**Kick-off: restaurant waiter robot**

We will develop a waiter robot for restaurants: a standing figure on wheels, 1.5 m tall, that carries dishes on two trays from the kitchen to the tables. Staff load it and guests take their own plates. It must speak and show a friendly face.

The customer is a catering-equipment supplier that rents machines to restaurants short of floor staff. Its field technicians work alone, so one person must be able to change the batteries on site. Volume is 200 a year. This is a mid-priced product: cost matters, but it stands among guests and must look finished.

Targets:
- Payload 7.5 kg in all. Each tray has at least 300 x 200 mm of flat area, 750 to 1,150 mm above the floor. Plates come hot, and the trays come off for washing.
- It passes between chairs 650 mm apart and turns round in a 1.2 m aisle.
- It weighs at most 70 kg.
- It stays upright, fully laden, when a guest leans on a front corner of the tray unit with 200 N, or shoves it at shoulder height with 80 N from any side.
- Top speed is 0.7 m/s. It stops for people and furniture ahead, and before a step down.
- Floors are indoor, level to 1:50, with joint strips up to 3 mm, and sometimes wet tile.
- It works 12 hours on a charge and charges overnight. It must not drive while plugged in. Staff can stop it at once by hand.

It must accept the customer's 24 V, 4 A charger with its three-pin, 16 mm round plug, in which the third pin is joined to minus, and a 10.1 inch touch panel computer, 240 x 162 mm with a 75 mm square mount, which runs the ordering software.

We are a sheet-metal and plastics workshop for small series. We have no laminating room, and large steel moulds would never pay back.

The designer's answer:

**What decides this machine**

The payload is small, but it hangs far ahead of a narrow base. The tray unit's front edge lies about 440 mm ahead of the middle, while the 650 mm gap allows a hem of 550 mm. The guest who leans on a corner with 200 N is therefore the main load case. The shove, the aisle and the 3 mm strip come next. I reckon with 63 kg empty, to be weighed, and 71 kg laden.

**Arms that only hold**

Moving arms could hand over a plate. The laden tray unit, 10.5 kg at 311 mm from the shoulders, would ask 32 N m of them just to stand still, and guests take their own dishes anyway. The arms, neck and head are fixed, and all motion comes from the base.

**Turning about the middle**

Two driven wheels on one axle steer by their difference in speed. With the axle under the figure's middle, the farthest point, a sensor box's corner, sweeps √(228² + 443²) = 498 mm. With the drive wheels at the rear, 126 mm further back, that becomes 613 mm, and a 1.2 m aisle is too narrow. So the wheels stand in the middle, with two castors in front and two behind.

Six rigid contacts would leave the drive wheels hanging over a dip. Each wheel unit therefore slides on two steel posts, 10 mm up and 11 mm down, under two springs of 2.5 N/mm squeezed by 25 mm. The four springs press with 250 N; with the units' own weight the tyres carry about 283 N.

**Batteries as the counterweight**

Two 12 V, 26 Ah lead-acid blocks, 14 kg together, stand with their middle 109 mm behind the axle. The front castors sit as far ahead as they can swivel inside the hem, and touch the floor 184 mm ahead of the axle.

About that line, the empty weight gives 622 N x 188 mm = 117 N m. The tyres' lift takes away 52 and the payload 10, which leaves 55 N m. A guest at the front edge has a lever of 259 mm, so the rear castors lift at about 213 N.

A 5 kg lithium pack would be easier to carry, but 9 kg less at that place costs 26 N m and brings the limit to about 113 N. Lead-acid blocks over the axle would give about 155 N. Both let the rear castors lift well before 200 N.

**A shove lands on skids**

At about 40 N at the shoulder a castor lifts, because the castors span too little. Laden, they carry 412 N, so to hold 80 N alone they would have to stand (80 - 40) N x 1,192 mm / 412 N = 116 mm further out, and the gap leaves 50 mm a side. Instead, nine nylon skids stand under the chassis' rim, 7 mm above the floor. The robot rocks 3 to 6 degrees and lands on them. In the worst slanting direction, laden, about 155 mm of lever remains: 695 N x 155 / 1,192 = 90 N.

**Drive**

Rolling at an assumed 3% and a slope of 2% take 35 N, or 1.1 N m at each 127 mm wheel. The 24 V gearmotor gives 2.7 N m rated and 6 N m peak. A 3 mm strip asks more: a 40 mm castor needs 0.62 of its load as push, 151 N with 244 N on the front pair. That is 4.8 N m a wheel for a moment, and the tyres grip with 170 N or more when dry.

On wet tile they give only 85 N, too little to climb a strip from a standstill. So the strips are marked in the robot's map, and it waits short of each until the way across is free. If stopped at one, it turns off and returns with a run-up.

Top speed asks for 105 rpm, even at the 22 V where the battery guard cuts. The motor is specified for 130 rpm without load and 104 at 2.7 N m, so 1.1 N m costs it 26 x 1.1 / 2.7 = 11 rpm, and 130 x 22 / 24 - 11 = 108 rpm remain. A motor of 110 rpm would reach only 101 there, even without load.

The wheel hangs on an axle of its own in two 6002 bearings, so the gearhead's shaft carries none of the robot's weight. The axle is C45 steel with a broached D socket. The carrier is milled and the bearing housing turned, both in 6061 aluminium.

**A steel spine inside a thin skin**

The chassis is an 8 mm steel plate, laser-cut, with its small holes drilled, reamed and tapped in a jig. Steel keeps the mass low down. Pillars carry a 6 mm steel deck for drivers and rail gear, and an aluminium deck for computer and control board.

Four square tubes, 20 x 2 mm, rise from the main deck through two waist plates to the shoulders. Each arm is a bent steel tube, 20 x 3 mm. If one arm took the whole corner load, it would see (200 N x 437 mm + 52 N x 311 mm) / 597 mm³ = 173 MPa. S235 would leave a margin of 1.4; S355 gives 2. A steel post carries the head, so the shells bear little more than themselves and the screen.

The tray carrier and its shelf are aluminium, bent and spot-welded, because every gram there hangs ahead of the castors.

**Shells without laminating**

At 200 a year, injection moulds for a skirt this size are out. The large shells are ABS sheet, formed in hollow tools so that the outside takes the tool's shape, then routed, drilled and painted. The skirt is 4 mm thick, the rest 3 mm. Each splits into halves that leave their tools freely.

Formed walls scatter on the inside, so nothing locates there tightly. Sponge tape fills 1.5 mm round the waist plates, and the skirt's waist holes are 6.5 mm for M4 screws. Small ABS pieces such as neck, ears and lugs are moulded. Sensor boxes and the chest's seam strips are printed in PA12.

**Seeing and stopping**

A laser scanner looks out through a 22 mm slot in the skirt. Seven ultrasonic pairs and four infrared domes look for what its flat beam misses, and one sensor in the chest looks over the upper tray's rim for dishes. Two sensors beside the trays watch the floor 480 mm ahead of the front castors. From 0.7 m/s, a delay of 0.1 s and braking at 1 m/s² take 70 + 245 = 315 mm. That braking needs 71 N; on wet tile, at an assumed friction of 0.3, the tyres give 85 N.

The stop button on the back has two closed contacts. One drops the motor contactor, the other the drivers' enable. The charger's plug bridges a third pin that blocks both.

**Leads, assembly and service**

The loom climbs between the uprights and through the neck post. Branches run beside the arm tubes inside their shells, and the motor leads keep slack for the suspension.

Assembly goes upward: castors, scanner, drive units, batteries, main deck, wheels, frame, top deck, skirt, arms, chest, head, back, tray unit. Each battery is fused and covered on the bench. For a change, the hatch and the skirt's rear half come off, then the clamp bar and rear angle. The 7 kg blocks unplug and slide out behind.

**Check against the brief**

- Height 1.5 m: met, 1,498 mm.
- 650 mm gap: met, 550 mm wide; to be checked again with the larger hem.
- 1.2 m aisle: met, 1.0 m swept.
- Mass: about 63 kg on estimate. The larger batteries make it 66 kg and the larger hem adds to that, so it must be weighed against the 70 kg.
- Trays: met, about 338 x 228 mm flat, at 837 and 1,030 mm. They are polypropylene, good to about 100 °C, and lift off; how hot the plates come must be asked. The forearms leave only about 90 mm over the lower tray's rear corners, so tall dishes stand in the middle.
- Payload 7.5 kg: met for strength in the arm tubes, with the corner load on top. All of it on the lower tray would bend the 2 mm floor there by up to 5 mm; to be tested.
- 200 N on a corner: met on estimate. With the dishes in the middle of the tray, the rear castors lift at about 213 N at the shelf's edge. Dishes further forward and a hand on the tray's rim bring that below 200 N; the robot then rests on its skids, which hold about 285 N at the shelf's edge. To be tested.
- 80 N shove: 90 N on estimate, about 5 N less on a 1:50 slope; to be tested. Missed if the push comes suddenly and keeps on: rocking 3 degrees gathers up to 40 N x 1.192 m x 0.052 = 2.5 J, and the 10 N to spare take up about 0.2 J.
- 0.7 m/s: not shown. The 108 rpm under load at 22 V, where 105 are needed, rest on assumed rolling and leave out the voltage lost in drivers and leads. If that takes the 3 rpm, a faster gear is needed. To be tested fully laden and on a low battery.
- Obstacles and steps: the stopping distance is met on paper; detection is to be tested. Nothing looks behind, so it drives forward only and turns on the spot.
- Floors: on dry floors a 3 mm strip takes 151 N, or up to 186 N with rolling and a 1:50 slope, against 189 N from the motors and 170 N or more of grip, so at 170 N the slope is missed by 16 N, and level floor, which asks 172 N, by 2 N; the front castors must change. Missed from a standstill on wet tile, where the tyres give only 85 N and momentum must carry it over; the wait short of each strip and the run-up are to be tested there. There is no holding brake; friction must hold it at 1:50 without power, also to be tested.
- 12 hours: 24 V x 26 Ah x 0.9 / 45 W = 12.5 h, with little left for ageing; to be tested. Missed with age: at 80% of capacity, where such batteries count as worn, 10 h remain.
- Overnight charge: 26 Ah at 4 A takes 6.5 h plus the tail, and 31.3 Ah 7.8 h. Of the 12 h left in a day, 4.2 h then remain for tail and losses; to be timed with the customer's charger.
- Speech and face: there is a 1 W loudspeaker in each ear; loudness in a full restaurant is to be tested. The lamps behind the smoked visor aren't in the model yet, and must be laid out as a friendly face.
- Charging lock, charger socket and touch panel: met, by the third pin's block, a 16 mm socket for 7 A, and a 75 mm mount for the 240 x 162 mm panel.
- Hand stop: it cuts both channels, but the stopping distance through the 6.8 ohm brake resistor must still be worked out and measured.
- Battery change by one person: met, with 7 kg blocks 181 mm wide between pillars 188 mm apart.
- Mid price: not costed; parts and hours must be priced at 200 a year, and the customer asked for a limit.
- Finished look: painted shells with backed seams, to be judged on a sample.

**To be done next**

The model that follows has none of these yet; all hold up its release.

1. Set the skids lower and further out, by sizes still to be worked out and tested. The hem grows, but must still pass the 650 mm gap, and the skids 3 mm strips.
2. Fit batteries of 12 h x 45 W / (24 V x 0.9 x 0.8) = 31.3 Ah or more, about 3 kg heavier. The room between motors, rear pillars and deck is full, so the base must be rearranged to hold them low behind the axle, where they still slide out.
3. Give the front castors larger wheels, sized to climb 3 mm strips within the tyres' dry grip and to swivel inside the hem. Whether a run-up will do on wet tile is a question for the customer.
4. Lay out the lamps behind the visor as a friendly face.

design.py (build123d, millimetres) builds the pieces and their assembly, and ends with product, the parts list, where each made piece names the folder of its shop programs. Its other words: bodies: what moves as one, the first standing still; joins: how the copies of a body hold; joints: a tree, each at 0 in the pose drawn; stops: copies that meet at the end of a range; rolls: how it runs on the floor; springs: their two ends; cables: drawn only; order: each copy with the way it comes from, and how far; show: about six seconds of the product at work; along: threaded on before the wire is fixed; carries: the load of its use; yearly: how many are made in a year; spec: the ratings, loads, sizes and flows of such a product; drives: what moves each axis; tools: tool points with their payload. Part 1 of 5:

FILE: design.py
"""Restaurant waiter robot: a fixed figure with two trays on a differential base. It faces -y; its left is +x."""

import math
from functools import cache
from itertools import accumulate

from build123d import *


UP = (Align.CENTER, Align.CENTER, Align.MIN)
DOWN = (Align.CENTER, Align.CENTER, Align.MAX)
SIDES = (1, -1)  # left, right
CLEAR = {3: 3.4, 4: 4.5, 5: 5.5, 6: 6.6}  # clearance holes by thread
PITCH = {3: 0.5, 4: 0.7, 5: 0.8, 6: 1}
THIN, THICK = 2, 3  # sheet metal; bends have one thickness of inside radius
BOND, SLIP, LEAD_IN = 0.05, 0.04, 0.5  # glue line, play of a sliding fit, chamfers
SEAM, BED = 0.08, 0.2  # a trimmed rim stands back this far from the parting; least glue line on a formed inside, which the adhesive fills to 3 mm
INSERT_HOLE = 4.8  # for M4 heat-set inserts that are 5 across the knurl
PILOT_PLAY = 0.02  # of spigots in reamed or bored seats
DRAFT = 1  # degrees, on mouldings

SKIRT_WALL = 4
SKIRT_ROWS = [(241, 14), (265, 52), (273, 85), (275, 120), (274, 165), (267, 232), (256, 303), (238, 392), (221, 457), (205, 520), (186, 583), (165, 645), (139, 722), (111, 790), (93, 830), (85, 856)]  # radius, height
BAND_ROWS = [(238, 14), (262, 52), (270, 85), (272, 120), (271, 141), (267, 153), (258, 163), (250, 170)]
BAND_AHEAD, BAND_BLEND = 13, 6  # the band is turned about an axis this far ahead, so that it fades out at the sides
HEM_Z, COLLAR_TOP = 24, 878
WAIST_R = SKIRT_ROWS[-1][0]
SLOT_Z, SLOT_H, SLOT_END, SLOT_CORNER = 130, 22, 85, 4  # it ends this far ahead of the axis
BAND_SEAM_Z, BAND_SEAM_D, BAND_SEAM_DEEP, BAND_SEAM_ANGLE = 165, 3, 0.5, 70  # a fine round groove along the top of the band, this far to each side
LOW_SONAR_Z, LOW_SONAR_ANGLES = 193, (-42, 0, 42)
DOME_Z, DOME_ANGLES, DOME_D, DOME_H, DOME_HOLE, DOME_DEEP = 531, (-49, -16, 16, 49), 25, 9, 16, 14
HATCH_W, HATCH_H, HATCH_Z, HATCH_LAP, HATCH_CORNER = 230, 260, 360, 22, 20
HATCH_SCREW_ANGLE, HATCH_SCREW_Z = 22, (240, 480)
VENT_D, VENT_ANGLES, VENT_Z = 8, range(-12, 13, 4), (410, 426, 442)
CHARGE_Z, CHARGE_HOLE = 285, 16.5  # GX16 socket
LUG_W, LUG_R, LUG_SCREW_R, LUG_BOSS, LUG_H = 44, 224, 233, 8, 36
LUG_CORE, LUG_HOLE = 6, 7.9  # cored with draft, then drilled straight
LUG_SLEEVE, LUG_SLEEVE_HEAD = (8, 6), (13, 1)  # the bolt clamps this steel sleeve on the chassis, and the boss lies unloaded under its head
LUG_STOP = (0, 4.5 - LUG_R)  # a screw head that backs the middle lug against kicks
FRONT_LUG_ANGLES, REAR_LUG_ANGLES = (0, 62, -62), (163, 197)
TAB, TAB_SHIFT, TAB_Z = (240, 8, 24), 2, {-1: (150, 400), 1: (200, 460)}  # seam tabs: radius, angle and width; heights on the front and the rear half
UPPER_TAB, UPPER_TAB_Z = (150, 13, 24), {-1: (640,), 1: (700,)}
INSERT_PAD_D = 14  # backs each of the hatch's inserts

# Torso rows: (half width, height) at the side, (depth, height) in front and behind, and how full the section is in front and behind
WALL = 3
TORSO_R = WAIST_R + 0.45 + WALL
TORSO_ROWS = [
    *[((TORSO_R, z), (TORSO_R, z), (TORSO_R, z), 2, 2) for z in (836, 856, 876, 896)],
    ((91, 930), (86, 930), (85.5, 930), 2.1, 2.1),
    ((100, 970), (89, 970), (87, 970), 2.2, 2.3),
    ((111, 1010), (101, 1010), (93.5, 1008), 2.3, 2.6),
    ((122, 1050), (112, 1050), (97, 1045), 2.5, 2.6),
    ((136, 1095), (112, 1087), (97, 1082), 2.5, 2.6),
    ((156, 1135), (99, 1119), (95, 1116), 2.3, 2.4),
    ((167, 1168), (81, 1149), (86, 1144), 2, 2),
    ((152, 1188), (67, 1174), (72, 1170), 1.8, 1.8),
    ((108, 1199), (59, 1193), (61, 1192), 1.9, 1.9),
    ((68, 1207), (54, 1207), (54, 1207), 2, 2),
    ((46, 1218), (46, 1218), (46, 1218), 2, 2),
]
TORSO_FOOT, TORSO_TOP = COLLAR_TOP + 1, 1208
BACK_Y, BACK_FROM, BACK_HOLE, STANDOFF_L = 87, 940, 6, 45  # the flat of the back, clamped between switch panel and standoffs
STANDOFF_D, STANDOFF_PAD, STANDOFF_STUD, STANDOFF_RELIEF, STANDOFF_THREAD = 10, (16, 3), 6, (3.1, 1.3), 10  # the pad bears on 160 mm2 of the back: 8 MPa with its screw at 1 N m
CHEST_WINDOW, CHEST_WINDOW_Z, CHEST_LEAD_HOLE = (90, 86, 6), 1115, 12  # width, height, corner
BACK_WINDOW = (52, 80, 8)
SKIRT_SCREW_Z, TORSO_SCREW_Z, WAIST_SCREW_ANGLES, WAIST_THREAD = 867, 890, (30, 150, 210, 330), 9
SKIRT_HOLE, WAIST_WASHER = 6.5, (12, 4.3, 1.6)  # the skirt's height may stray by 1.25
WAIST_GAP = 1.5  # round the waist plates; sponge tape takes up the scatter of the formed walls
STRIP_W, STRIP_T, SIDE_STRIP_Z, SHOULDER_STRIP_X = 24, 2, (905, 1060), (74, 140)  # behind the torso's seams
CHEST_LUG_X, CHEST_LUG_Z, CHEST_LUG_D, CHEST_LUG_FOOT, CHEST_EAR = 68, 1085, 14, 30, (50, 20)

# Arms, in a frame at the shoulder whose x = 0 is the parting; limb rows are (share of the length, radius)
SHOULDER, ARM_LEAN = Vector(166, -6, 1152), 3.6
ELBOW, WRIST, HAND = Vector(0, -61, -298), Vector(0, -256, -146), Vector(0, -306, -136)
UPPER_ARM_ROWS = [(0, 40), (0.3, 38.5), (0.6, 35), (0.85, 30.5), (1, 28.5)]  # from the shoulder
FOREARM_ROWS = [(0, 23), (0.4, 29), (0.75, 32), (1, 28)]  # from the wrist
ELBOW_R, CROOK_R, HAND_R, HAND_LONG, PALM_CUT = 32, 5, 29, 70, -133
ARMHOLE = Plane((-19, 0, 0), x_dir=(0, 1, 0), z_dir=(math.cos(math.radians(8)), 0, -math.sin(math.radians(8))))  # where arm and torso meet
ARMPIT_DRAFT, ARMHOLE_D, ARMHOLE_DROP = 1.5, 44, 8
ARM_HOLE_D, ARM_HOLE_Z, LEAD_HOLE = 58, -4, 8
HAND_SLOT_AT, HAND_SLOT_L = (-316, -148), 44
FOREARM_SPACER_D, UPPER_SPACER_D, SPACER_T, SPACER_SLOT = 55.2, 66, 6, 20.4
ARM_TAB, ARM_TAB_SEATS = (21, 56, 30), [(0.36, 0.17), (0.65, 0.15)]  # behind both seams of each limb: share of its length, glue line
ARM_TUBE_D, ARM_TUBE_WALL, ARM_TUBE_BEND, ARM_TUBE_START, ARM_TUBE_END = 20, 3, 40, 32, -345
PAD_T = 6
SHOULDER_PLATE, SHOULDER_HOLES = (54, 48), (32, 33)
DOWEL_D, DOWEL_L, DOWEL_SEAT, DOWEL_HOLE = 5, 10, 4.98, 5.1  # pressed into the top plate; the shoulder plate drops over them
SHOULDER_PLATE_X = ARM_TUBE_START + SHOULDER_PLATE[0] / 2
CHEEK_X, CHEEK_TOP, CHEEK_HOLE = ARM_TUBE_START + SHOULDER_PLATE[0], 24, 20.2
PALM_PLATE, PALM_PLATE_Y, PALM_HOLES = (24, 120), -312, (0, 104)

# Neck and head. The post carries the head. The neck stands on the torso and slides in the head's opening, so the torso's top may end 4 high or low,
# where forming and welding stray by 2.6 together; a thick head wall only lets the head down over the neck.
NECK_ROWS = [(64, 53.5, 1209.5), (50, 46, 1221), (42.5, 41.5, 1236), (40, 40, 1258), (39, 39, 1280), (38.5, 38.5, 1296)]  # half width, half depth, height; drafted to the top
NECK_RIB, NECK_RIB_R, NECK_RIB_DROP = (8, 1.3), 49, 5
NECK_TAPE_W, NECK_TAPE_Z = 10, 1284  # sponge inside the neck, squeezed from 8 to 6, grips the head collar
NECK_SCREW_Z, NECK_SCREW_ANGLES, NECK_ACCESS = 1270, (150, 210), 13  # the collar's screws go in through wide holes in the neck
NECK_POST_D, NECK_POST_WALL, NECK_POST_TOP = 50, 4, 1298
HEAD_R, HEAD_Z, HEAD_TILT, HEAD_CUT = 114, 1384, 14, 106.5
HEAD_CENTRE = Vector(0, -HEAD_CUT * math.sin(math.radians(HEAD_TILT)), HEAD_Z)
HEAD = Location(HEAD_CENTRE, (HEAD_TILT, 0, 0))
HEAD_OPENING_R = 42  # 1 to 3 clear of the neck
HEAD_STRIP = (110.6, 280, 16)  # behind the head's seam: radius, angle and width
FACE_WINDOW, FACE_WINDOW_Z = (124, 96, 24), 13
VISOR_W, VISOR_H, VISOR_T, VISOR_SIDE_R, VISOR_CORNER, VISOR_TILT = 152, 126, 2, 150, 24, 6.5
VISOR = Location(HEAD_CENTRE, (90 + VISOR_TILT, 0, 0))
EAR_OFF, EAR_TURN = 17, -40  # the ears' axis lies above and behind the head's centre
EAR_ROWS = [(86, 58), (100, 48), (112, 41.5), (123, 39)]  # along the axis, radius
EAR_END, EAR_WALL, EAR_LAND, EAR_LAND_Z = Plane((EAR_ROWS[-1][0], 0, EAR_OFF), z_dir=(1, 0, 0)), 2.5, (45, 47.5), 21.5
SPEAKER_D, SPEAKER_H, SPEAKER_OPEN, SPEAKER_X = 40, 5.5, 35, EAR_END.origin.X - EAR_WALL
COLLAR_R, COLLAR_WALL, COLLAR_FLANGE_R, COLLAR_FOOT, COLLAR_DECK = 29.5, 4, 46, 1260, 1304
COLLAR_SLEEVE, COLLAR_HOLE = (6, 4.3, 4.5), 5.9  # each screw clamps a steel sleeve on the post
NECK_SCREW_R = NECK_POST_D / 2 + SEAM + COLLAR_SLEEVE[2]
FACE_BRACKET_W, FACE_BRACKET_Y, FACE_BRACKET_TOP, FACE_BRACKET_SCREWS = 90, -79, 1414, [(-20, -31), (20, -31)]
FACE_BOARD, FACE_BOARD_HOLES, FACE_BOARD_Z, FACE_LEAD_Z, FACE_LEAD_HOLE = (108, 70), (76, 58), 1376, 1327, 25  # the board passes through the window behind the visor
FACE_PLUGS = {"J1": (10, -26), "J2": (-10, -26), "J3": (48, -26), "J4": (-48, -26)}  # supply and lamps, audio, speakers

# Screen and chest
SCREEN_W, SCREEN_H, SCREEN_T, SCREEN_RIM, SCREEN_LEAN = 240, 162, 12, 4, 36
DISPLAY_W, DISPLAY_H, GLASS_T, CAMERA_D = 212, 132, 2, 5
SCREEN = Location((0, -124, 1138), (90 - SCREEN_LEAN, 0, 0))
VESA = 75  # VESA 75, M4
WEDGE_W, WEDGE_WINDOW = 118, (56, 40, 6)
CHEST_BOX_W, CHEST_BOX_H, CHEST_BOX_Y, CHEST_BOX_Z = 26, 72, -138, 1031
DISH_SENSOR, DISH_SENSOR_Z, DISH_LENS_Z, DISH_LENS_D = (20, 30, 10), 1048, 1055, 7  # its lenses look out between the tray's rim and the screen
CHEST_LEAD_Z = 1035
MIC_D, MIC_H = 9.7, 4.5
PANEL, PANEL_Z, PANEL_HOLES, STOP_Z, POWER_Z = (76, 126), 1060, (32, 104), 1079, 1037
STOP_HOLE, POWER_HOLE = 22.3, 19.2  # 22 mm and 19 mm panel switches

# Tray unit
PAYLOAD = 7.5  # kg
CARRIER_W, CARRIER_D, CARRIER_H, CARRIER_Y, CARRIER_Z = 388, 252, 198, -317, 830
SHELF_Z, SHELF_FLANGE = 1022, 20
SHELF_TOP = SHELF_Z + THICK
SPARE_HOLE, SPARE_HOLES = 4, [*[(CARRIER_Y + s * 17, 958) for s in SIDES], (CARRIER_Y, 998)]  # for the optional return button
WALL_PLUG_D, WALL_PLUG_H, WALL_PLUG_BARB, WALL_PLUG_L = 7, 1.5, 0.35, 4  # domed plugs close them
TRAY_W, TRAY_D, TRAY_H, TRAY_CORNER, TRAY_RIM, TRAY_SLOPE, TRAY_T, TRAY_BEND = 382, 272, 15, 34, 7, 13, 2, 3
MAT_W, MAT_D, MAT_T = 340, 228, 3
BOX_W, BOX_D, BOX_H, BOX_Z, BOX_WALL, BOX_SIDE_SONAR = 34, 52, 58, 988, 2, 32
BOX_SCREWS, BOX_FRONT_BOSS = [(5.5, 0), (46.5, -12), (46.5, 12)], 9  # behind the front, above the middle
ROOF_SCREWS, ROOF_BOSS, BOX_PILOT = [(24, 13.7), (20.3, 26)], (7, 6), 2.3  # one stands behind the board of each sonar, and stops it against a push
SONAR_PITCH, SONAR_HOLE, SONAR_PROUD, SONAR_DEEP, SONAR_BOARD, SOCKET_H = 23, 20, 1.5, 10.5, (45, 20), 6
BOX_SONAR_HOLE = 20.2  # printed holes scatter more than the skirt's drilled ones; the adhesive fills the play
BOX_LEAD = (8, 20)  # from the wall, behind the front
FLOOR_SENSOR, FLOOR_SENSOR_AT, FLOOR_LENS_D = (11, 14, 7), (9, 35), 7
FLOOR_SENSOR_LEAN, FLOOR_SENSOR_SEAT = 15, 4  # it leans on a wedge and looks through the box's floor at a spot 480 ahead of the castors
WRAP_D, WRAP_PITCH = 8, 5  # corrugated sleeve on the left lead
RELIEF_HOLE, RELIEF_FLATS, RELIEF_PANEL, RELIEF_CORD = 8, 7.3, 1.6, 3.8  # the lead's strain relief bushing

# Base, all
CHASSIS_R, CHASSIS_Z, CHASSIS_T = 242, 22, 8
FLOOR_Z = CHASSIS_Z + CHASSIS_T
NOSE_R, NOSE_AHEAD = 240, 11  # the chassis' front follows the skirt's band
SKID_D, SKID_ROUND, SKID_COLLAR, SKID_STUD = 40, 6, (13, 4), 7  # glides under the chassis' rim, on which a pushed robot lands before it can tip
SKID_GAP, SKID_INSET, FRONT_SKID_ANGLES, REAR_SKID_ANGLES = 7, 9, (-70, -36, 0, 36, 70), (110, 154, 206, 250)  # above the floor, in from the rim
# A level push of 40 N at the shoulder rocks it 3 to 6 degrees onto the skids. Laden, it then bears 110 N forward or sideways and 90 N (13% of its weight) the worst way.
WHEEL_D, WHEEL_W, WHEEL_U, TREAD = 127, 36, 33, 8  # u runs outward from the gearhead's face
AXLE_Z, DRIVE_X = WHEEL_D / 2, 147
WHEEL_NOTCH_X, WHEEL_NOTCH_W = 171, 124  # open outward, so that the wheel slides off
BLOCK_BELLY, BELLY_PLAY = 64, 2  # the carrier's middle dips into the chassis; its ends are stepped up
BLOCK_T, BLOCK_L, BLOCK_H, BLOCK_WALL, BLOCK_BORE = 25, 124, 50, 6, 42  # wheel carrier
MOTOR_PCD, MOTOR_BOSS, MOTOR_SHAFT, MOTOR_FLAT = 32, 25, 8, 3  # 42 mm planetary gearhead
HOUSING_D, HOUSING_PCD, HOUSING_SPIGOT, HOUSING_FLANGE, HOUSING_END, HOUSING_BORE = 68, 56, 3, 6, 50, 27
BEARING_D, BEARING_OD, BEARING_W, BEARING_RACE, BEARING_U = 15, 32, 9, 20.4, 28  # 6002
BEARING_END = BEARING_U + 2 * BEARING_W
SHAFT_SEAT, HOUSING_SEAT = BEARING_D + 0.01, BEARING_OD - 0.01  # m5 and M7
SHAFT_GROOVE, BORE_GROOVE = (14.3, 1.1), (33.7, 1.3)  # DIN 471 and DIN 472
AXLE_START, AXLE_SOCKET, AXLE_BORE, AXLE_SHOULDER_D, SET_SCREW_U = 7, 15, 8.5, 19.5, 14
SOCKET_D, SOCKET_FLAT = MOTOR_SHAFT + SLIP, MOTOR_FLAT + SLIP / 2
SPIGOT_D, MOTOR_SEAT = BLOCK_BORE - PILOT_PLAY, MOTOR_BOSS + PILOT_PLAY  # together they let gearhead and axle lie no further apart than the socket's play
SET_SCREW_L, KEY_HOLE, HOUSING_THREAD, POST_RELIEF = 4, 5, 13, (11.4, 2)
HUB_D, HUB_U, HUB_T, HUB_PCD, PILOT_D = 46, 51, 6, 34, 20
POST_Y, POST_D, JOURNAL_D, BUSH_OD, BUSH_L = 48, 18, 12, 16, 12
POST_X = DRIVE_X + BLOCK_T / 2
GUIDE_PLAY, POST_HOLE, POST_SPIGOT, SPIGOT_LEAD, TOMMY_D = 0.1, 9, 4, 0.2, 4  # both ends of a post sit in reamed holes; a pin in the cross hole holds posts and pillars against their screws
BUFFER_D, BUFFER_T, BUMP, DROOP = 22, 3, 10, 11  # the tyres follow dips and wedged sills
BLOCK_SOLE = AXLE_Z - FLOOR_Z - BUFFER_T - DROOP  # from the axle down to the carrier's stepped ends
SPRING_Z = AXLE_Z + BLOCK_H / 2
JOURNAL_L = SPRING_Z + BUMP - FLOOR_Z
SPRING_OD, SPRING_WIRE, SPRING_COILS, SPRING_SQUEEZE = 24, 2.5, 16, 25  # 2.5 N/mm, 62 N as fitted; at full droop the deck's weight closes 6 mm and the post screws the last 8
FRONT_CASTOR = (72, -199)  # as far ahead as the hem lets it swivel
CASTOR_R, CASTOR_ANGLES, CASTOR_ROOM = 200, (129, 231), 41  # the rear pair
CASTOR_D, CASTOR_W, CASTOR_H, CASTOR_TRAIL, CASTOR_STEM, CASTOR_HOLE = 40, 36, 58, 15, (10, 15), 10.4
BRIDGE_L, BRIDGE_W, BRIDGE_T, BRIDGE_HOLES = 130, 44, 4, (114, 24)
BRACKET_W, BRACKET_T, BRACKET_NOSE, BRACKET_TOE, BRACKET_HOLES = 60, 5, 20, 83, [(-20, 59), (20, 59)]  # of each front castor, from its stem
BATTERY, BATTERY_Y, TERMINAL, TERMINAL_H = (181, 77, 170), 109, (77, -25), 5
BATTERY_PLAY, BATTERY_PAD = 2, (60, 24)  # on each side of the pair; sponge pads take up the scatter of the cases
BOOT_D, BOOT_H = 18, 8  # rubber boots over the poles
POLE_FUSE, POLE_FUSE_X, BATTERY_PLUG, BATTERY_PLUG_AT = (36, 14, 9), 35, (16, 16, 8), (78, 35)  # on the lids; the plugs lie before and behind the clamp bar
BATTERY_LEAD = 3.6  # 2.5 mm2
ANGLE_L, ANGLE_FOOT, ANGLE_H, ANGLE_HOLES = 64, 22, 30, [(-20, 14), (20, 14)]
ROD_L, CLAMP_BAR, NUT_ACCESS, KEY_ACCESS = 188, (234, 36), 18, 12
ROD_X = BATTERY[0] / 2 + BATTERY_PLAY + ANGLE_HOLES[0][1]
SCANNER_Y, SCANNER_Z, SCANNER_HOLES, SCANNER_D, SCANNER_BASE, SCANNER_H = -180, 99, (40, 40), 76, 20, 41
SCANNER_BRACKET_W, SCANNER_FOOT_Y, SCANNER_SCREWS = 70, -108, [(-20, -117), (20, -117)]
TAPE_SENSOR_HOLES, AIR_HOLES = [(-15, -205), (15, -205)], [(-100, -62), (100, -62)]

# Decks and frame, all
DECK_Z, DECK_T, DECK_R, DECK_W, DECK_FRONT = 215, 6, 228, 352, -122
DECK_TOP = DECK_Z + DECK_T
PILLAR_D, PILLAR_THREAD = 16, 16
PILLARS = [(s * x, y) for x, y in ((68, -105), (102, 192)) for s in SIDES]  # the batteries slide out between the rear pair
TOP_PILLARS, TOP_PILLAR_L = [(s * 112, y) for y in (-102, 66) for s in SIDES], 100
TOP_DECK_Z, TOP_DECK_R, TOP_DECK_BACK, TOP_DECK_SLOT = DECK_TOP + TOP_PILLAR_L, 212, 82, (116, -56)
CABLE_HOLE, DECK_CABLE_HOLES = 30, [(30, -96), (-30, -96), (140, 115)]
RESISTOR, RESISTOR_AT, RESISTOR_HOLES = (14.3, 27.3, 14.8), (-140, 115), [(-9.9, -9.15), (9.9, 9.15)]  # 25 W case
RAIL_Y, RAIL_L, RAIL_SCREW_X, RAIL_W, RAIL_H = 144, 220, 104, 35, 7.5  # EN 60715 top-hat rail
RAIL_GEAR = {"Fuse holder": 18, "Breaker": 18, "Terminal block": 27, "Charge diode": 9, "Control fuse": 9, "Charge fuse": 9, "Contactor": 18, "Converter 12V": 54, "Converter 5V": 18, "Battery guard": 18}  # widths, from the left
GEAR_L, GEAR_H, GEAR_NOSE, GEAR_PITCH, GEAR_ENTRY_Z = 90, 44, (45, 62), 9, 18  # DIN 43880 cases
DRIVER, DRIVER_X, DRIVER_HOLES = (60, 84, 24), 114, (72, 60)
COMPUTER, COMPUTER_Y, COMPUTER_HOLES = (134, 126, 40), -125, (146, 90)
RADIO, RADIO_AT, RADIO_HOLES = (56, 76, 20), (-120, -10), (68, 0)
CONTROL_BOARD, CONTROL_AT, CONTROL_HOLES, BOARD_T, BOARD_CORNER, CLINCH_L = (90, 120), (122, -5), (80, 110), 1.6, 4, 10
CONTROL_PLUGS = {"J1": (0, 53), "J2": (38, -38), "J3": (38, -20), "J4": (38, 0), "J5": (38, 21), "J11": (37, 41), "J6": (-38, -37), "J7": (-38, -17), "J8": (-38, 2), "J9": (-38, 21), "J10": (-37, 40), "J12": (0, -53), "J14": (-22, 53), "J15": (-27, 37), "J16": (18, 53)}
VH_WAYS, VH_PITCH, VH_PEG, VH_PEG_HOLE = {"J14": 2, "J10": 3, "J11": 4}, 3.96, (3.4, 1.5), 1.45  # JST VH headers for 24 V, each with a peg beside its first pin
UPRIGHT, UPRIGHT_WALL, UPRIGHT_CORNER = 20, 2, 3
UPRIGHT_X, UPRIGHT_FRONT, UPRIGHT_REAR = 40, -40, 32
UPRIGHTS = [(s * UPRIGHT_X, y) for y in (UPRIGHT_FRONT, UPRIGHT_REAR) for s in SIDES]
FRAME_Y = (UPRIGHT_FRONT + UPRIGHT_REAR) / 2
FOOT_PLATE, FOOT_HOLES, TOP_PLATE, WAIST_PLATE_T = (144, 136), (126, 118), (172, 102), 8
WAIST_WINDOWS, UPRIGHT_PLAY = [(46, 104), (128, 38)], 0.6
LOOM_D, LOOM_BAR_Z = 23, (520, 950)
UPRIGHT_Z = DECK_TOP + PAD_T
TOP_PLATE_Z = SHOULDER.Z - ARM_TUBE_D / 2 - 2 * PAD_T
FRAME_FRONT, CROSS_BAR_BACK = UPRIGHT_FRONT - UPRIGHT / 2, BACK_Y - WALL - BED - STANDOFF_L
SKIRT_PLATE_R, TORSO_PLATE_R = WAIST_R - SKIRT_WALL - WAIST_GAP, TORSO_R - WALL - WAIST_GAP
CLINCH_D, TOP_DECK_HOLE, FLANGE_T, FLANGE_EDGE, WASHER_T = 4.2, (186, 0), 2, 5, 0.8


# ---------------------------------------------------------------- places


def grid(size, at=(0, 0)):
    """The corners of a hole pattern."""
    return sorted({(at[0] + a * size[0] / 2, at[1] + b * size[1] / 2) for a in SIDES for b in SIDES})


def bolt_circle(diameter):
    return grid((diameter / math.sqrt(2),) * 2)


def radial(angle, radius, z):
    """A place whose z points away from the upright axis; the angle counts from straight ahead toward the left."""
    return Rot(0, 0, angle) * Pos(0, -radius, z) * Rot(90, 0, 0)


def profile(rows):
    return Edge.make_spline([Vector(*row) for row in rows])


SKIRT_LINE = Edge.make_spline([Vector(*row) for row in SKIRT_ROWS], [Vector(3, 4).normalized(), Vector(0, 1)], scale=False)


def on_skirt(angle, z, out=0.0):
    """A place on the skirt's outside, with z square to it."""
    point = SKIRT_LINE.find_intersection_points(Axis((0, z, 0), (1, 0, 0)))[0]
    way = SKIRT_LINE.tangent_at(point)
    return radial(angle, point.X, z) * Rot(math.degrees(math.atan2(way.X, way.Y)), 0, 0) * Pos(0, 0, out)


def seam_places(heights):
    """Tabs inside both side seams of the skirt: first those of the front half, then those of the rear."""
    return [on_skirt(s * (90 + half * TAB_SHIFT), z, -SKIRT_WALL - BED) for half in heights for z in heights[half] for s in SIDES]


def limb_line(start, end, rows, inset=0.0):
    """A limb's plane, and its outline there."""
    length = (end - start).length
    line = [Vector(share * length, radius - inset) for share, radius in rows]
    return Plane(start, x_dir=(end - start).normalized(), z_dir=(end - start).cross(Vector(1, 0, 0))), Edge.make_spline(line, [Vector(1, 0), (line[-1] - line[-2]).normalized()])


def limb_tabs(start, rows):
    """Places inside both seams of a limb, with z outward and y along it."""
    places = []
    for share, bed in ARM_TAB_SEATS:
        _, line = limb_line(start, ELBOW, rows, WALL + bed)
        near, far = (line.find_intersection_points(Axis((share * (ELBOW - start).length + s * ARM_TAB[2] / 2, 0, 0), (0, 1, 0)))[0] for s in SIDES[::-1])
        middle, slope = (near + far) / 2, math.degrees(math.atan2(far.Y - near.Y, far.X - near.X))
        along = Location(Plane(start, x_dir=(1, 0, 0), z_dir=Vector(1, 0, 0).cross(ELBOW - start)))
        places += [along * Rot(0, turn, 0) * Location((0, middle.X, middle.Y), (slope, 0, 0)) for turn in (0, 180)]
    return places


def arm_place(side):
    return Location((side * SHOULDER.X, SHOULDER.Y, SHOULDER.Z), (0, side * ARM_LEAN, 0))


def at(place, *point):
    """A point of a placed piece, in the product's frame."""
    return (place * Pos(*point)).position


ARMPIT = arm_place(1) * ARMHOLE.location * Pos(-SHOULDER.Y, -ARMHOLE_DROP)
ARMHOLES = [ARMPIT, Rot(0, 0, 180) * ARMPIT]
PALM_X = at(arm_place(1), *WRIST).X
PALM_TUBE_Z = SHELF_Z - PAD_T - ARM_TUBE_D / 2
ARM_TUBE_PATH = [Vector(ARM_TUBE_START, SHOULDER.Y, SHOULDER.Z), SHOULDER, at(arm_place(1), *ELBOW), Vector(PALM_X, SHOULDER.Y + WRIST.Y, PALM_TUBE_Z), Vector(PALM_X, ARM_TUBE_END, PALM_TUBE_Z)]
SHOULDER_SCREWS = [p for s in SIDES for p in grid(SHOULDER_HOLES, (s * SHOULDER_PLATE_X, SHOULDER.Y))]
DOWELS = [p for s in SIDES for p in grid((0, SHOULDER_HOLES[1]), (s * SHOULDER_PLATE_X, SHOULDER.Y))]
PALM_SCREWS = [p for s in SIDES for p in grid(PALM_HOLES, (s * PALM_X, PALM_PLATE_Y))]
POSTS = grid((2 * POST_X, 2 * POST_Y))
DRIVES = [Rot(0, 0, turn) * Location(Plane((DRIVE_X, 0, AXLE_Z), x_dir=(0, 0, 1), z_dir=(1, 0, 0))) for turn in (0, 180)]  # z outward, x up
BRIDGES = [Rot(0, 0, angle) * Pos(0, -CASTOR_R, FLOOR_Z) for angle in CASTOR_ANGLES]
BRACKETS = [Pos(s * FRONT_CASTOR[0], FRONT_CASTOR[1], FLOOR_Z) for s in SIDES]
CASTOR_MOUNTS = [seat * Pos(0, 0, CASTOR_H - FLOOR_Z) for seat in BRACKETS + BRIDGES]
CASTORS = [Location(mount.position, (0, 0, 90)) for mount in CASTOR_MOUNTS]  # trailing
SKIDS = [tuple(at(Pos(0, -ahead) * Rot(0, 0, angle), 0, SKID_INSET - rim))[:2] for ahead, rim, angles in ((NOSE_AHEAD, NOSE_R, FRONT_SKID_ANGLES), (0, CHASSIS_R, REAR_SKID_ANGLES)) for angle in angles]
BATTERIES = [Location((0, BATTERY_Y - s * BATTERY[1] / 2, FLOOR_Z), (0, 0, 90 - 90 * s)) for s in SIDES]
ANGLES = [
    Location((0, BATTERY_Y - BATTERY[1] - BATTERY_PLAY, FLOOR_Z), (0, 0, 180)),
    *[Location((s * (BATTERY[0] / 2 + BATTERY_PLAY), BATTERY_Y, FLOOR_Z), (0, 0, -90 * s)) for s in SIDES],
    Location((0, BATTERY_Y + BATTERY[1] + BATTERY_PLAY, FLOOR_Z)),
]
BRACKET_SCREWS = [tuple(at(bracket, *p))[:2] for bracket in BRACKETS for p in BRACKET_HOLES]
BRIDGE_SCREWS = [tuple(at(bridge, *p))[:2] for bridge in BRIDGES for p in grid(BRIDGE_HOLES)]
ANGLE_SCREWS = [tuple(at(angle, *p))[:2] for angle in ANGLES for p in ANGLE_HOLES]
RODS = [(s * ROD_X, BATTERY_Y) for s in SIDES]
FOOT_SCREWS = grid(FOOT_HOLES, (0, FRAME_Y))
FRONT_LUGS = [Pos(0, -BAND_AHEAD) * Rot(0, 0, angle) * Pos(0, BAND_AHEAD) for angle in FRONT_LUG_ANGLES]
REAR_LUGS = [Rot(0, 0, angle) for angle in REAR_LUG_ANGLES]
LUGS = FRONT_LUGS + REAR_LUGS
LUG_BOLTS = [tuple(at(lug, 0, -LUG_SCREW_R, 0))[:2] for lug in LUGS[1:]]
TABS, UPPER_TABS = seam_places(TAB_Z), seam_places(UPPER_TAB_Z)
ARM_TABS = [arm_place(s) * place for s in SIDES for place in limb_tabs(Vector(), UPPER_ARM_ROWS) + limb_tabs(WRIST, FOREARM_ROWS)]
DRIVER_SCREWS = [p for s in SIDES for p in grid(DRIVER_HOLES, (s * DRIVER_X, 0))]
RESISTOR_SCREWS = [(RESISTOR_AT[0] + x, RESISTOR_AT[1] + y) for x, y in RESISTOR_HOLES]
RAIL_SCREWS = [(s * RAIL_SCREW_X, RAIL_Y) for s in SIDES]
TOP_DECK_SCREWS = [*grid(COMPUTER_HOLES, (0, COMPUTER_Y)), *grid(RADIO_HOLES, RADIO_AT)]
BAND_SEAM_R = -on_skirt(0, BAND_SEAM_Z).position.Y + BAND_SEAM_D / 2 - BAND_SEAM_DEEP
LOW_SONARS = [on_skirt(angle, LOW_SONAR_Z) for angle in LOW_SONAR_ANGLES]
DOMES = [on_skirt(angle, DOME_Z) for angle in DOME_ANGLES]
HATCH_SCREWS = [on_skirt(180 + s * HATCH_SCREW_ANGLE, z) for z in HATCH_SCREW_Z for s in SIDES]
VENTS = [on_skirt(180 + angle, z, WALL) for z in VENT_Z for angle in VENT_ANGLES]
CHARGE = on_skirt(180, CHARGE_Z)
SKIRT_SCREWS, TORSO_SCREWS = ([radial(angle, radius, z) for angle in WAIST_SCREW_ANGLES] for radius, z in ((WAIST_R, SKIRT_SCREW_Z), (TORSO_R, TORSO_SCREW_Z)))
NECK_SCREWS = [radial(angle, NECK_SCREW_R, NECK_SCREW_Z) for angle in NECK_SCREW_ANGLES]
BACK = Location(Plane((0, BACK_Y, 0), x_dir=(-1, 0, 0), z_dir=(0, 1, 0)))  # y is the height
PANEL_SCREWS = [BACK * Pos(*p) for p in grid(PANEL_HOLES, (0, PANEL_Z))]
CHEST_SCREWS = [Location((s * CHEST_LUG_X, FRAME_FRONT, CHEST_LUG_Z), (-90, 0, 0)) for s in SIDES]
STOP, POWER = BACK * Pos(0, STOP_Z, THIN), BACK * Pos(0, POWER_Z, THIN)
EARS = [Pos(HEAD_CENTRE) * Rot(EAR_TURN, 0, 0) * Rot(0, 0, turn) for turn in (0, 180)]
SPEAKERS = [Location(Plane(at(ear, SPEAKER_X, 0, EAR_OFF), x_dir=(0, -2 * s, 5 * s), z_dir=(s, 0, 0))) for s, ear in zip(SIDES, EARS)]
EAR_LEADS = [Location(Plane(way * HEAD_R, z_dir=way)) for way in (Vector(s * 110, 26, 12).normalized() for s in SIDES)]  # in the head's frame
FOREARM_SPACERS, UPPER_SPACERS = ([arm_place(s) * Location(Plane((ELBOW + start) / 2, x_dir=(s, 0, 0), z_dir=ELBOW - start)) for s in SIDES] for start in (WRIST, Vector()))
FACE = Location((0, FACE_BRACKET_Y + THIN / 2, FACE_BOARD_Z), (90, 0, 0))  # on the bracket's back
CONTROL = Pos(*CONTROL_AT, TOP_DECK_Z)
BOXES = [Pos(s * CARRIER_W / 2, CARRIER_Y - CARRIER_D / 2, BOX_Z) for s in SIDES]
BOX_SONARS = {s: [Location(Plane((s * BOX_W / 2, 0, 0), x_dir=(0, 0, 1), z_dir=(0, -1, 0))), Location(Plane((s * BOX_W, BOX_SIDE_SONAR, 0), x_dir=(0, 0, 1), z_dir=(s, 0, 0)))] for s in SIDES}
DISH = Location((0, CHEST_BOX_Y, DISH_SENSOR_Z), (90, 0, 0))
FLOOR_SEATS = {s: Location((s * FLOOR_SENSOR_AT[0], FLOOR_SENSOR_AT[1], FLOOR_SENSOR_SEAT - BOX_H / 2), (-FLOOR_SENSOR_LEAN, 0, 0)) for s in SIDES}
FLOOR_SENSORS = [box * FLOOR_SEATS[s] for s, box in zip(SIDES, BOXES)]
WALL_PLUGS = [Location((s * CARRIER_W / 2, y, z), (0, 90 * s, 0)) for s in SIDES for y, z in SPARE_HOLES]
LOOP_Y = CARRIER_Y - CARRIER_D / 2 - 9  # the leads pass the carrier's front edges here
LEFT_LOOP = [Vector(183, -420, 1003), Vector(183, LOOP_Y, 1003), Vector(183, LOOP_Y, 966), Vector(CARRIER_W / 2 + BOX_LEAD[0], LOOP_Y, 940)]
CHEST_LEAD = Location((0, -108, CHEST_LEAD_Z), (90, 0, 0))
MIC = Location((0, CHEST_BOX_Y + 20, CHEST_BOX_Z - CHEST_BOX_H / 2 + BOX_WALL), (180, 0, 0))
CANS = [(s * SONAR_PITCH / 2, 0) for s in SIDES]

# Middle lines of the bent sheet pieces
BRIDGE_LINE = [(s * x, z + BRIDGE_T / 2) for s in (-1, 1) for x, z in [(BRIDGE_L / 2, 0), (CASTOR_ROOM + BRIDGE_T / 2, 0), (CASTOR_ROOM + BRIDGE_T / 2, CASTOR_H - FLOOR_Z)][::-s]]
BRACKET_LINE = [(y, z + BRACKET_T / 2) for y, z in [(BRACKET_TOE, 0), (CASTOR_ROOM + BRACKET_T / 2, 0), (CASTOR_ROOM + BRACKET_T / 2, CASTOR_H - FLOOR_Z), (-BRACKET_NOSE, CASTOR_H - FLOOR_Z)]]
ANGLE_LINE = [(THIN / 2, ANGLE_H), (THIN / 2, THIN / 2), (ANGLE_FOOT, THIN / 2)]
SCANNER_LINE = [(SCANNER_FOOT_Y, FLOOR_Z + THICK / 2), (SCANNER_FOOT_Y - 27, FLOOR_Z + THICK / 2), (SCANNER_FOOT_Y - 27, SCANNER_Z - THICK / 2), (SCANNER_Y - 38, SCANNER_Z - THICK / 2)]
FACE_LINE = [(FACE_BRACKET_SCREWS[0][1] + 9, COLLAR_DECK + THIN / 2), (FACE_BRACKET_Y, COLLAR_DECK + THIN / 2), (FACE_BRACKET_Y, FACE_BRACKET_TOP)]
CARRIER_LINE = [(s * (CARRIER_W - THIN) / 2, CARRIER_Z + z) for s in (-1, 1) for z in (CARRIER_H, THIN / 2)[::-s]]
SHELF_LINE = [(s * (CARRIER_W - 2 * THIN - THICK) / 2, SHELF_TOP - z) for s in (-1, 1) for z in (SHELF_FLANGE, THICK / 2)[::-s]]


# ---------------------------------------------------------------- the skin


def beside(line, gap, steps=40):
    """Points that lie a gap to the left of a line."""
    return [line @ (k / steps) + Vector(0, 0, 1).cross(line % (k / steps)) * gap for k in range(steps + 1)]


@cache
def bell(inset=0.0, banded=False):
    """The skirt as a solid, less an inset; it runs on past hem and collar."""
    main, band, top = beside(SKIRT_LINE, inset, 60), beside(profile(BAND_ROWS), inset), COLLAR_TOP + 10
    with BuildPart() as body:
        with BuildSketch(Plane.YZ):
            with BuildLine():
                Spline(main)
                Polyline(main[-1], (main[-1].X, top), (0, top), (0, main[0].Y), main[0])
            make_face()
        revolve(axis=Axis.Z)
        if banded:
            with BuildSketch(Plane.YZ.shift_origin((0, -BAND_AHEAD, 0))):
                with BuildLine():
                    Spline(band)
                    Polyline(band[-1], (0, band[-1].Y), (0, band[0].Y), band[0])
                make_face()
            revolve(axis=Axis((0, -BAND_AHEAD, 0), (0, 0, 1)))
        if banded and inset <= SKIRT_WALL:
            split(bisect_by=Plane.XY.offset(HEM_Z - 7))
            fillet(body.edges().sort_by_distance(on_skirt(0, BAND_ROWS[-1][1]).position)[0], BAND_BLEND + inset)
    return body.part


def half_room(side, low, high, reach=300):
    """All that lies before (-1) or behind (1) the parting, between two heights."""
    return Solid.make_box(2 * reach, reach, high - low, Plane((-reach, min(side, 0) * reach + side * SEAM, low)))


def skirt_half(side):
    with BuildPart() as shell:
        add(bell(0, side < 0) & half_room(side, HEM_Z, COLLAR_TOP))
        add(bell(SKIRT_WALL, side < 0), mode=Mode.SUBTRACT)
        with Locations(*SKIRT_SCREWS):
            Cylinder(SKIRT_HOLE / 2, 24, mode=Mode.SUBTRACT)
    return shell.part


def make_skirt_front():
    with BuildPart() as skirt:
        add(skirt_half(-1))
        with BuildSketch(Plane.YZ), Locations((-SLOT_END, SLOT_Z)):  # the scanner looks out here
            RectangleRounded(300, SLOT_H, SLOT_CORNER, align=(Align.MAX, Align.CENTER))
        extrude(amount=300, both=True, mode=Mode.SUBTRACT)
        with BuildSketch(Plane.YZ.rotated((0, 0, -BAND_SEAM_ANGLE))), Locations((-BAND_SEAM_R, BAND_SEAM_Z)):
            Circle(BAND_SEAM_D / 2)
        revolve(axis=Axis.Z, revolution_arc=2 * BAND_SEAM_ANGLE, mode=Mode.SUBTRACT)
        with Locations(*LOW_SONARS), Locations(*CANS):
            Cylinder(SONAR_HOLE / 2, 16, mode=Mode.SUBTRACT)
        with Locations(*DOMES):
            Cylinder(DOME_HOLE / 2, 16, mode=Mode.SUBTRACT)
    return skirt.part


def upright_outline(z, width, height, corner):
    """A rounded rectangle that faces forward, on the middle line."""
    with BuildSketch(Plane.XZ) as outline:
        with Locations((0, z)):
            RectangleRounded(width, height, corner)
    return outline.sketch


def service_opening():
    return upright_outline(HATCH_Z, HATCH_W - 2 * HATCH_LAP, HATCH_H - 2 * HATCH_LAP, HATCH_CORNER)


def hatch_outline():
    return upright_outline(HATCH_Z, HATCH_W, HATCH_H, HATCH_CORNER / 2)


def chest_window():  # under the wedge
    return upright_outline(CHEST_WINDOW_Z, *CHEST_WINDOW)


def back_window():  # under the switch panel
    return upright_outline(PANEL_Z, *BACK_WINDOW)


def face_window():  # under the visor
    return upright_outline(FACE_WINDOW_Z, *FACE_WINDOW)


def make_skirt_rear():
    with BuildPart() as skirt:
        add(skirt_half(1))
        extrude(service_opening(), -300, mode=Mode.SUBTRACT)
        with Locations(*HATCH_SCREWS):  # for M4 inserts; drilled straight, drawn with a trace of taper
            Cone(INSERT_HOLE / 2 - 0.01, INSERT_HOLE / 2 + 0.01, 16, mode=Mode.SUBTRACT)
    return skirt.part


def make_hatch():
    with BuildPart() as hatch:
        extrude(hatch_outline(), -300)
        add(bell(-WALL), mode=Mode.INTERSECT)
        add(bell(-BOND), mode=Mode.SUBTRACT)
        for places, diameter in ((HATCH_SCREWS, CLEAR[4]), (VENTS, VENT_D), ([CHARGE], CHARGE_HOLE)):
            with Locations(*places):
                Cylinder(diameter / 2, 16, mode=Mode.SUBTRACT)
    return hatch.part


def bare_lug(banded):
    """A foot with two gussets, bonded inside the hem and screwed down on the chassis."""
    foot = Plane((0, -LUG_R, FLOOR_Z))
    with BuildPart() as pocket:
        with BuildSketch(foot.offset(WALL)):
            Rectangle(LUG_W - 2 * WALL, 140)
        extrude(amount=LUG_H, taper=-DRAFT)
        add(bell(SKIRT_WALL + WALL, banded), mode=Mode.INTERSECT)
    with BuildPart() as lug:
        with BuildSketch(foot):
            Rectangle(LUG_W, 70, align=(Align.CENTER, Align.MAX))
        extrude(amount=LUG_H, taper=DRAFT)
        add(bell(SKIRT_WALL + BED, banded), mode=Mode.INTERSECT)
        add(pocket.part, mode=Mode.SUBTRACT)
        split(bisect_by=Plane(foot.offset(WALL + 1).origin, z_dir=(0, 1, 1)), keep=Keep.BOTTOM)
        with BuildSketch(foot), Locations((0, LUG_R - LUG_SCREW_R)):
            Circle(LUG_HOLE / 2 + WALL)
        extrude(amount=LUG_BOSS, taper=DRAFT)
        with Locations((0, -LUG_SCREW_R, FLOOR_Z)):
            Cone(LUG_CORE / 2, LUG_CORE / 2 - 0.1, LUG_BOSS, align=UP, mode=Mode.SUBTRACT)
    return lug.part


def skirt_lug(banded):
    with BuildPart() as lug:
        add(bare_lug(banded))
        with Locations((0, -LUG_SCREW_R, FLOOR_Z)):
            Cylinder(LUG_HOLE / 2, LUG_BOSS, align=UP, mode=Mode.SUBTRACT)
    return lug.part


def make_front_lug():
    return skirt_lug(True)


def make_rear_lug():
    return skirt_lug(False)


def curved_tab(radius, angle, width):
    """Bonded inside one half of a shell, it laps over the seam and keeps the other half's edge flush."""
    hinge = Axis((0, 0, -radius), (0, 1, 0))
    with BuildPart() as tab:
        with BuildSketch(Plane(hinge.position, x_dir=(0, 1, 0), z_dir=Vector(1, 0, 0).rotate(Axis.Y, -angle / 2))):
            with Locations((0, radius - WALL / 2)):
                Rectangle(width, WALL)
        revolve(axis=hinge, revolution_arc=angle)
    return tab.part


def make_seam_tab():
    return curved_tab(*TAB)


def make_upper_tab():
    return curved_tab(*UPPER_TAB)


def make_arm_tab():
    return curved_tab(*ARM_TAB)


def make_head_strip():
    return curved_tab(*HEAD_STRIP)


def make_insert_pad():
    return ring(INSERT_PAD_D, INSERT_HOLE, WALL)


def loop(points):
    return Wire([Edge.make_spline(points, periodic=True, parameters=list(range(len(points) + 1)))])


def torso_ring(row, count=40):
    """One row of the torso: a full oval that rises toward the shoulders."""
    (width, side_z), front, back, front_power, back_power = row
    points = []
    for k in range(count):
        across, along = math.sin(2 * math.pi * k / count), math.cos(2 * math.pi * k / count)
        (depth, z), power = (back, back_power) if along > 0 else (front, front_power)
        full = (abs(across) ** power + abs(along) ** power) ** (-1 / power)
        points.append(Vector(width * full * across, depth * full * along, z + (side_z - z) * across**2))
    return loop(points)


@cache
def bust(inset=0.0, count=48, rings=32):
    """The torso as a solid, less an inset; it runs on past waist, neck and armholes."""
    body = Solid.make_loft([torso_ring(row) for row in TORSO_ROWS])
    if inset:
        skin = body.faces().sort_by(SortBy.AREA)[-1]
        rows = [[skin.position_at(k / count, j / rings) - skin.normal_at(k / count, j / rings) * inset for k in range(count)] for j in range(rings + 1)]
        for j in (0, -1):
            rows[j] = [Vector(p.X, p.Y, max(q.Z for q in rows[j])) for p in rows[j]]
        body = Solid.make_loft([loop(row) for row in rows])
    return body


def beyond_armpit(shift, reach, draft=0.0):
    """All that lies on the arm's side of the face where it meets the torso; the torso's face is drafted from its parting."""
    middle, drop = -SHOULDER.Y, 400 * math.tan(math.radians(draft))
    with BuildPart() as room:
        with BuildSketch(Plane(ARMHOLE.origin, x_dir=ARMHOLE.x_dir, z_dir=-ARMHOLE.y_dir)):
            Polygon((middle - 400, shift - drop), (middle, shift), (middle + 400, shift - drop), (middle + 400, 150), (middle - 400, 150), align=None)
        extrude(amount=reach, both=True)
    return room.part


@cache
def trunk(side, inset=0.0):
    """The bust with the flats for the arms and, behind, for the switch panel."""
    with BuildPart() as body:
        add(bust(inset))
        left = arm_place(1) * beyond_armpit(-inset, 150, ARMPIT_DRAFT)
        add([left, left.mirror(Plane.YZ)], mode=Mode.SUBTRACT)
        if side > 0:
            with Locations((0, BACK_Y - inset, BACK_FROM)):
                Box(400, 100, 300, align=(Align.CENTER, Align.MIN, Align.MIN), mode=Mode.SUBTRACT)
    return body.part


def torso_half(side):
    with BuildPart() as shell:
        add(trunk(side) & half_room(side, TORSO_FOOT, TORSO_TOP - SEAM))
        add(trunk(side, WALL), mode=Mode.SUBTRACT)
        with Locations(*ARMHOLES):
            Cylinder(ARMHOLE_D / 2, 4 * WALL, mode=Mode.SUBTRACT)
        with Locations(*TORSO_SCREWS):
            Cylinder(CLEAR[4] / 2, 16, mode=Mode.SUBTRACT)
    return shell.part


def make_torso_front():
    with BuildPart() as torso:
        add(torso_half(-1))
        extrude(chest_window(), 200, mode=Mode.SUBTRACT)
        with Locations(CHEST_LEAD):
            Cylinder(CHEST_LEAD_HOLE / 2, 30, mode=Mode.SUBTRACT)
    return torso.part


def make_torso_rear():
    with BuildPart() as torso:
        add(torso_half(1))
        extrude(back_window(), -200, mode=Mode.SUBTRACT)
        with Locations(*PANEL_SCREWS):
            Cylinder(BACK_HOLE / 2, 16, mode=Mode.SUBTRACT)
    return torso.part


@cache
def torso_strip(across, heights):
    """Bonded inside the chest along its seam; the back's edge lies on its other half."""
    with BuildPart() as strip:
        with Locations((across[0], 0, heights[0])):
            Box(across[1] - across[0], STRIP_W / 2, heights[1] - heights[0], align=(Align.MIN, Align.MAX, Align.MIN))
        add(bust(WALL + BED), mode=Mode.INTERSECT)
        add(bust(WALL + BED + STRIP_T), mode=Mode.SUBTRACT)
        mirror(about=Plane.XZ)
    return strip.part

def make_left_side_strip():
    return torso_strip((0, SHOULDER.X), SIDE_STRIP_Z)


def make_right_side_strip():
    return mirrored(make_left_side_strip())


def make_left_shoulder_strip():
    return torso_strip(SHOULDER_STRIP_X, (SHOULDER.Z, TORSO_TOP))


def make_right_shoulder_strip():
    return mirrored(make_left_shoulder_strip())


@cache
def make_left_chest_lug():
    """Its foot is bonded inside the chest; a screw from behind draws its end to the frame."""
    seat = Plane(CHEST_SCREWS[0]).offset(-PAD_T)
    with BuildPart() as lug:
        with BuildSketch(seat):
            RectangleRounded(CHEST_LUG_FOOT, CHEST_LUG_FOOT, 5)
        extrude(amount=-60)
        add(bust(WALL + BED + WALL), mode=Mode.SUBTRACT)
        with BuildSketch(seat):
            Circle(CHEST_LUG_D / 2)
        extrude(amount=-60)
        add(bust(WALL + BED), mode=Mode.INTERSECT)
        with Locations(seat):
            Cylinder(INSERT_HOLE / 2, 10, align=DOWN, mode=Mode.SUBTRACT)
    return lug.part


def make_right_chest_lug():
    return mirrored(make_left_chest_lug())


def limb(start, end, rows, inset):
    """A round limb with a ball at its start; its far end lies in the elbow."""
    (plane, line), length, ball = limb_line(start, end, rows, inset), (end - start).length, rows[0][1] - inset
    with BuildPart() as body:
        with BuildSketch(plane):
            with BuildLine():
                RadiusArc((-ball, 0), line @ 0, ball)
                add(line)
                Polyline(line @ 1, (length, 0), (-ball, 0))
            make_face()
        revolve(axis=Axis(start, end - start))
    return body.part


@cache
def arm_body(inset=0.0):
    """The left arm as a solid, less an inset."""
    with BuildPart() as arm:
        add(limb(Vector(), ELBOW, UPPER_ARM_ROWS, inset))
        with Locations(Location(ELBOW, (0, 90, 0))):
            Sphere(ELBOW_R - inset)
        add(limb(WRIST, ELBOW, FOREARM_ROWS, inset))
        with BuildSketch(Plane.XY.offset(HAND.Z)):  # the hand
            oval = beside(Edge.make_ellipse(HAND_R, HAND_LONG, Plane((0, HAND.Y, 0)), -90, 90), inset)
            with BuildLine():
                Spline(oval, tangents=((1, 0), (-1, 0)), tangent_scalars=(1, 1))
                Line(oval[-1], oval[0])
            make_face()
        revolve(axis=Axis(HAND, (0, 1, 0)))
        fillet(arm.edges(Select.NEW), CROOK_R + inset)
        add(beyond_armpit(inset, 400), mode=Mode.INTERSECT)
        fillet(arm.edges().sort_by_distance(ELBOW + Vector(0, -20, 55))[0], CROOK_R + inset)
    return arm.part


@cache
def arm_half(outward):
    with BuildPart() as shell:
        add(arm_body())
        add(arm_body(WALL), mode=Mode.SUBTRACT)
        split(bisect_by=Plane.YZ.offset(SEAM if outward else -SEAM), keep=Keep.TOP if outward else Keep.BOTTOM)
        with Locations((0, HAND.Y, PALM_CUT)):  # the palm lies open under the shelf
            Box(100, 250, 60, align=UP, mode=Mode.SUBTRACT)
        if outward:
            with BuildSketch(Plane.YZ), Locations(HAND_SLOT_AT):  # for the sensor lead
                SlotOverall(HAND_SLOT_L, LEAD_HOLE)
            extrude(amount=2 * HAND_R, mode=Mode.SUBTRACT)
        else:
            with Locations(Location((0, 0, ARM_HOLE_Z), (0, 90, 0))):
                Cylinder(ARM_HOLE_D / 2, 100, mode=Mode.SUBTRACT)
    return shell.part


def mirrored(part):
    with BuildPart() as other:
        add(part)
        mirror(about=Plane.YZ, mode=Mode.REPLACE)
    return other.part


def make_left_arm_outer():
    return arm_half(True)


def make_left_arm_inner():
    return arm_half(False)


def make_right_arm_outer():
    return mirrored(arm_half(True))


def make_right_arm_inner():
    return mirrored(arm_half(False))


def neck_body(inset=0.0):
    """The neck as a solid, less an inset, which is wider where it flares."""
    with BuildPart() as body:
        for width, depth, z in NECK_ROWS:
            with BuildSketch(Plane.XY.offset(z)):
                Ellipse(width - inset * width / NECK_ROWS[-1][0], depth - inset)
        loft()
        extrude(body.faces().sort_by(Axis.Z)[0], NECK_ROWS[0][2] - TORSO_TOP)
    return body.part


def spigot(grown=0.0):
    """The head collar's tube as a solid; it narrows downward."""
    low, high = (COLLAR_R + grown + (z - NECK_SCREW_Z) * math.tan(math.radians(DRAFT)) for z in (COLLAR_FOOT, COLLAR_DECK))
    return Solid.make_cone(low, high, COLLAR_DECK - COLLAR_FOOT, Plane.XY.offset(COLLAR_FOOT))


def bare_neck():
    with BuildPart() as neck:
        add(neck_body())
        add(neck_body(WALL), mode=Mode.SUBTRACT)
        with BuildSketch(Plane.XY.offset(TORSO_TOP - NECK_RIB_DROP)), PolarLocations(NECK_RIB_R, 4, 45):  # ribs that centre it in the torso
            Rectangle(*NECK_RIB, align=(Align.MAX, Align.CENTER))
        ribs = extrude(amount=40, taper=-DRAFT, mode=Mode.PRIVATE)
        add(ribs & (neck_body(1) + Solid.make_cylinder(60, NECK_RIB_DROP, Plane.XY.offset(TORSO_TOP - NECK_RIB_DROP))))
    return neck.part


def make_neck():
    with BuildPart() as neck:
        add(bare_neck())
        with Locations(*NECK_SCREWS):
            Cylinder(NECK_ACCESS / 2, 15, align=UP, mode=Mode.SUBTRACT)
    return neck.part


def make_neck_tape():
    """As squeezed between the neck and the head collar."""
    return ring(2 * (NECK_ROWS[-1][0] - WALL), 2 * (COLLAR_R + BED), NECK_TAPE_W)


def head_half(side):
    with BuildPart() as shell:
        Sphere(HEAD_R, rotation=(90, 0, 90))
        Sphere(HEAD_R - WALL, rotation=(90, 0, 90), mode=Mode.SUBTRACT)
        add(half_room(side, -HEAD_CUT, 2 * HEAD_R), mode=Mode.INTERSECT)
        Cylinder(HEAD_OPENING_R, HEAD_R, align=DOWN, mode=Mode.SUBTRACT)
    return shell.part


def make_head_front():
    with BuildPart() as head:
        add(head_half(-1))
        extrude(face_window(), 2 * HEAD_R, mode=Mode.SUBTRACT)
    return head.part


def make_head_rear():
    with BuildPart() as head:
        add(head_half(1))
        with Locations(*EAR_LEADS):
            Cylinder(LEAD_HOLE / 2, 12, mode=Mode.SUBTRACT)
    return head.part


def visor_outline():
    with BuildSketch() as outline:
        Rectangle(2 * VISOR_W, VISOR_H)
        for s in SIDES:
            with Locations((s * (VISOR_SIDE_R - VISOR_W / 2), 0)):
                Circle(VISOR_SIDE_R, mode=Mode.INTERSECT)
        fillet(outline.vertices().filter_by(lambda v: abs(v.Y) > 1), VISOR_CORNER)
    return outline.sketch


def make_visor():
    with BuildPart() as visor:
        extrude(visor_outline(), 2 * HEAD_R)
        Sphere(HEAD_R + VISOR_T, rotation=(90, 0, 0), mode=Mode.INTERSECT)
        Sphere(HEAD_R + BOND, rotation=(90, 0, 0), mode=Mode.SUBTRACT)
    return visor.part


def ear_body(inset=0.0):
    """An ear as a solid, less an inset; it stands about the head's centre and points along x."""
    line = beside(profile(EAR_ROWS), -inset, 12)
    with BuildPart() as body:
        with BuildSketch(Plane((0, 0, EAR_OFF), x_dir=(1, 0, 0), z_dir=(0, 1, 0))):
            with BuildLine():
                Spline(line)
                Polyline(line[-1], (line[-1].X, 0), (line[0].X, 0), line[0])
            make_face()
            widest, end = EAR_ROWS[0][1] - 2 - 4 * inset, EAR_END.origin.X - inset
            Polygon((80, 0), (80, widest + 1), (end, widest - 3), (end, 0), align=None, mode=Mode.INTERSECT)
        revolve(axis=Axis(EAR_END.origin, EAR_END.z_dir))
    return body.part


def make_ear():
    with BuildPart() as ear:
        add(ear_body())
        fillet(ear.edges().filter_by(GeomType.CIRCLE).group_by(Axis.X)[-1], 1.5)
        Sphere(HEAD_R + BOND, rotation=(0, 0, 180), mode=Mode.SUBTRACT)
        add(ear_body(EAR_WALL), mode=Mode.SUBTRACT)
        for x, grown in ((85, 0.6), (125, -0.6)):  # a land in place of a feather edge
            with BuildSketch(Plane.YZ.offset(x)), Locations((0, EAR_LAND_Z)):
                Ellipse(EAR_LAND[0] + grown, EAR_LAND[1] + grown)
        loft(mode=Mode.INTERSECT)
        with BuildSketch(EAR_END.offset(-EAR_WALL)):  # speaker seat
            Circle(SPEAKER_D / 2 + 1.7)
            Circle(SPEAKER_D / 2 + 0.2, mode=Mode.SUBTRACT)
        extrude(amount=-2.5)
        with Locations(EAR_END.offset(-EAR_WALL)):
            Cylinder(SPEAKER_OPEN / 2, 0.5, align=UP, mode=Mode.SUBTRACT)
        with Locations(EAR_END):  # sound holes
            for radius, count in ((5, 6), (10, 12), (15, 18)):
                with PolarLocations(radius, count):
                    Cylinder(0.8, 6, mode=Mode.SUBTRACT)
    return ear.part


def collar_cup(inset=0.0):
    """The head collar's deck and rim as a solid, less an inset."""
    rim, height = COLLAR_FLANGE_R - inset, COLLAR_DECK - inset - COLLAR_FOOT
    return Solid.make_cone(rim + height * math.tan(math.radians(DRAFT)), rim, height, Plane.XY.offset(COLLAR_FOOT))
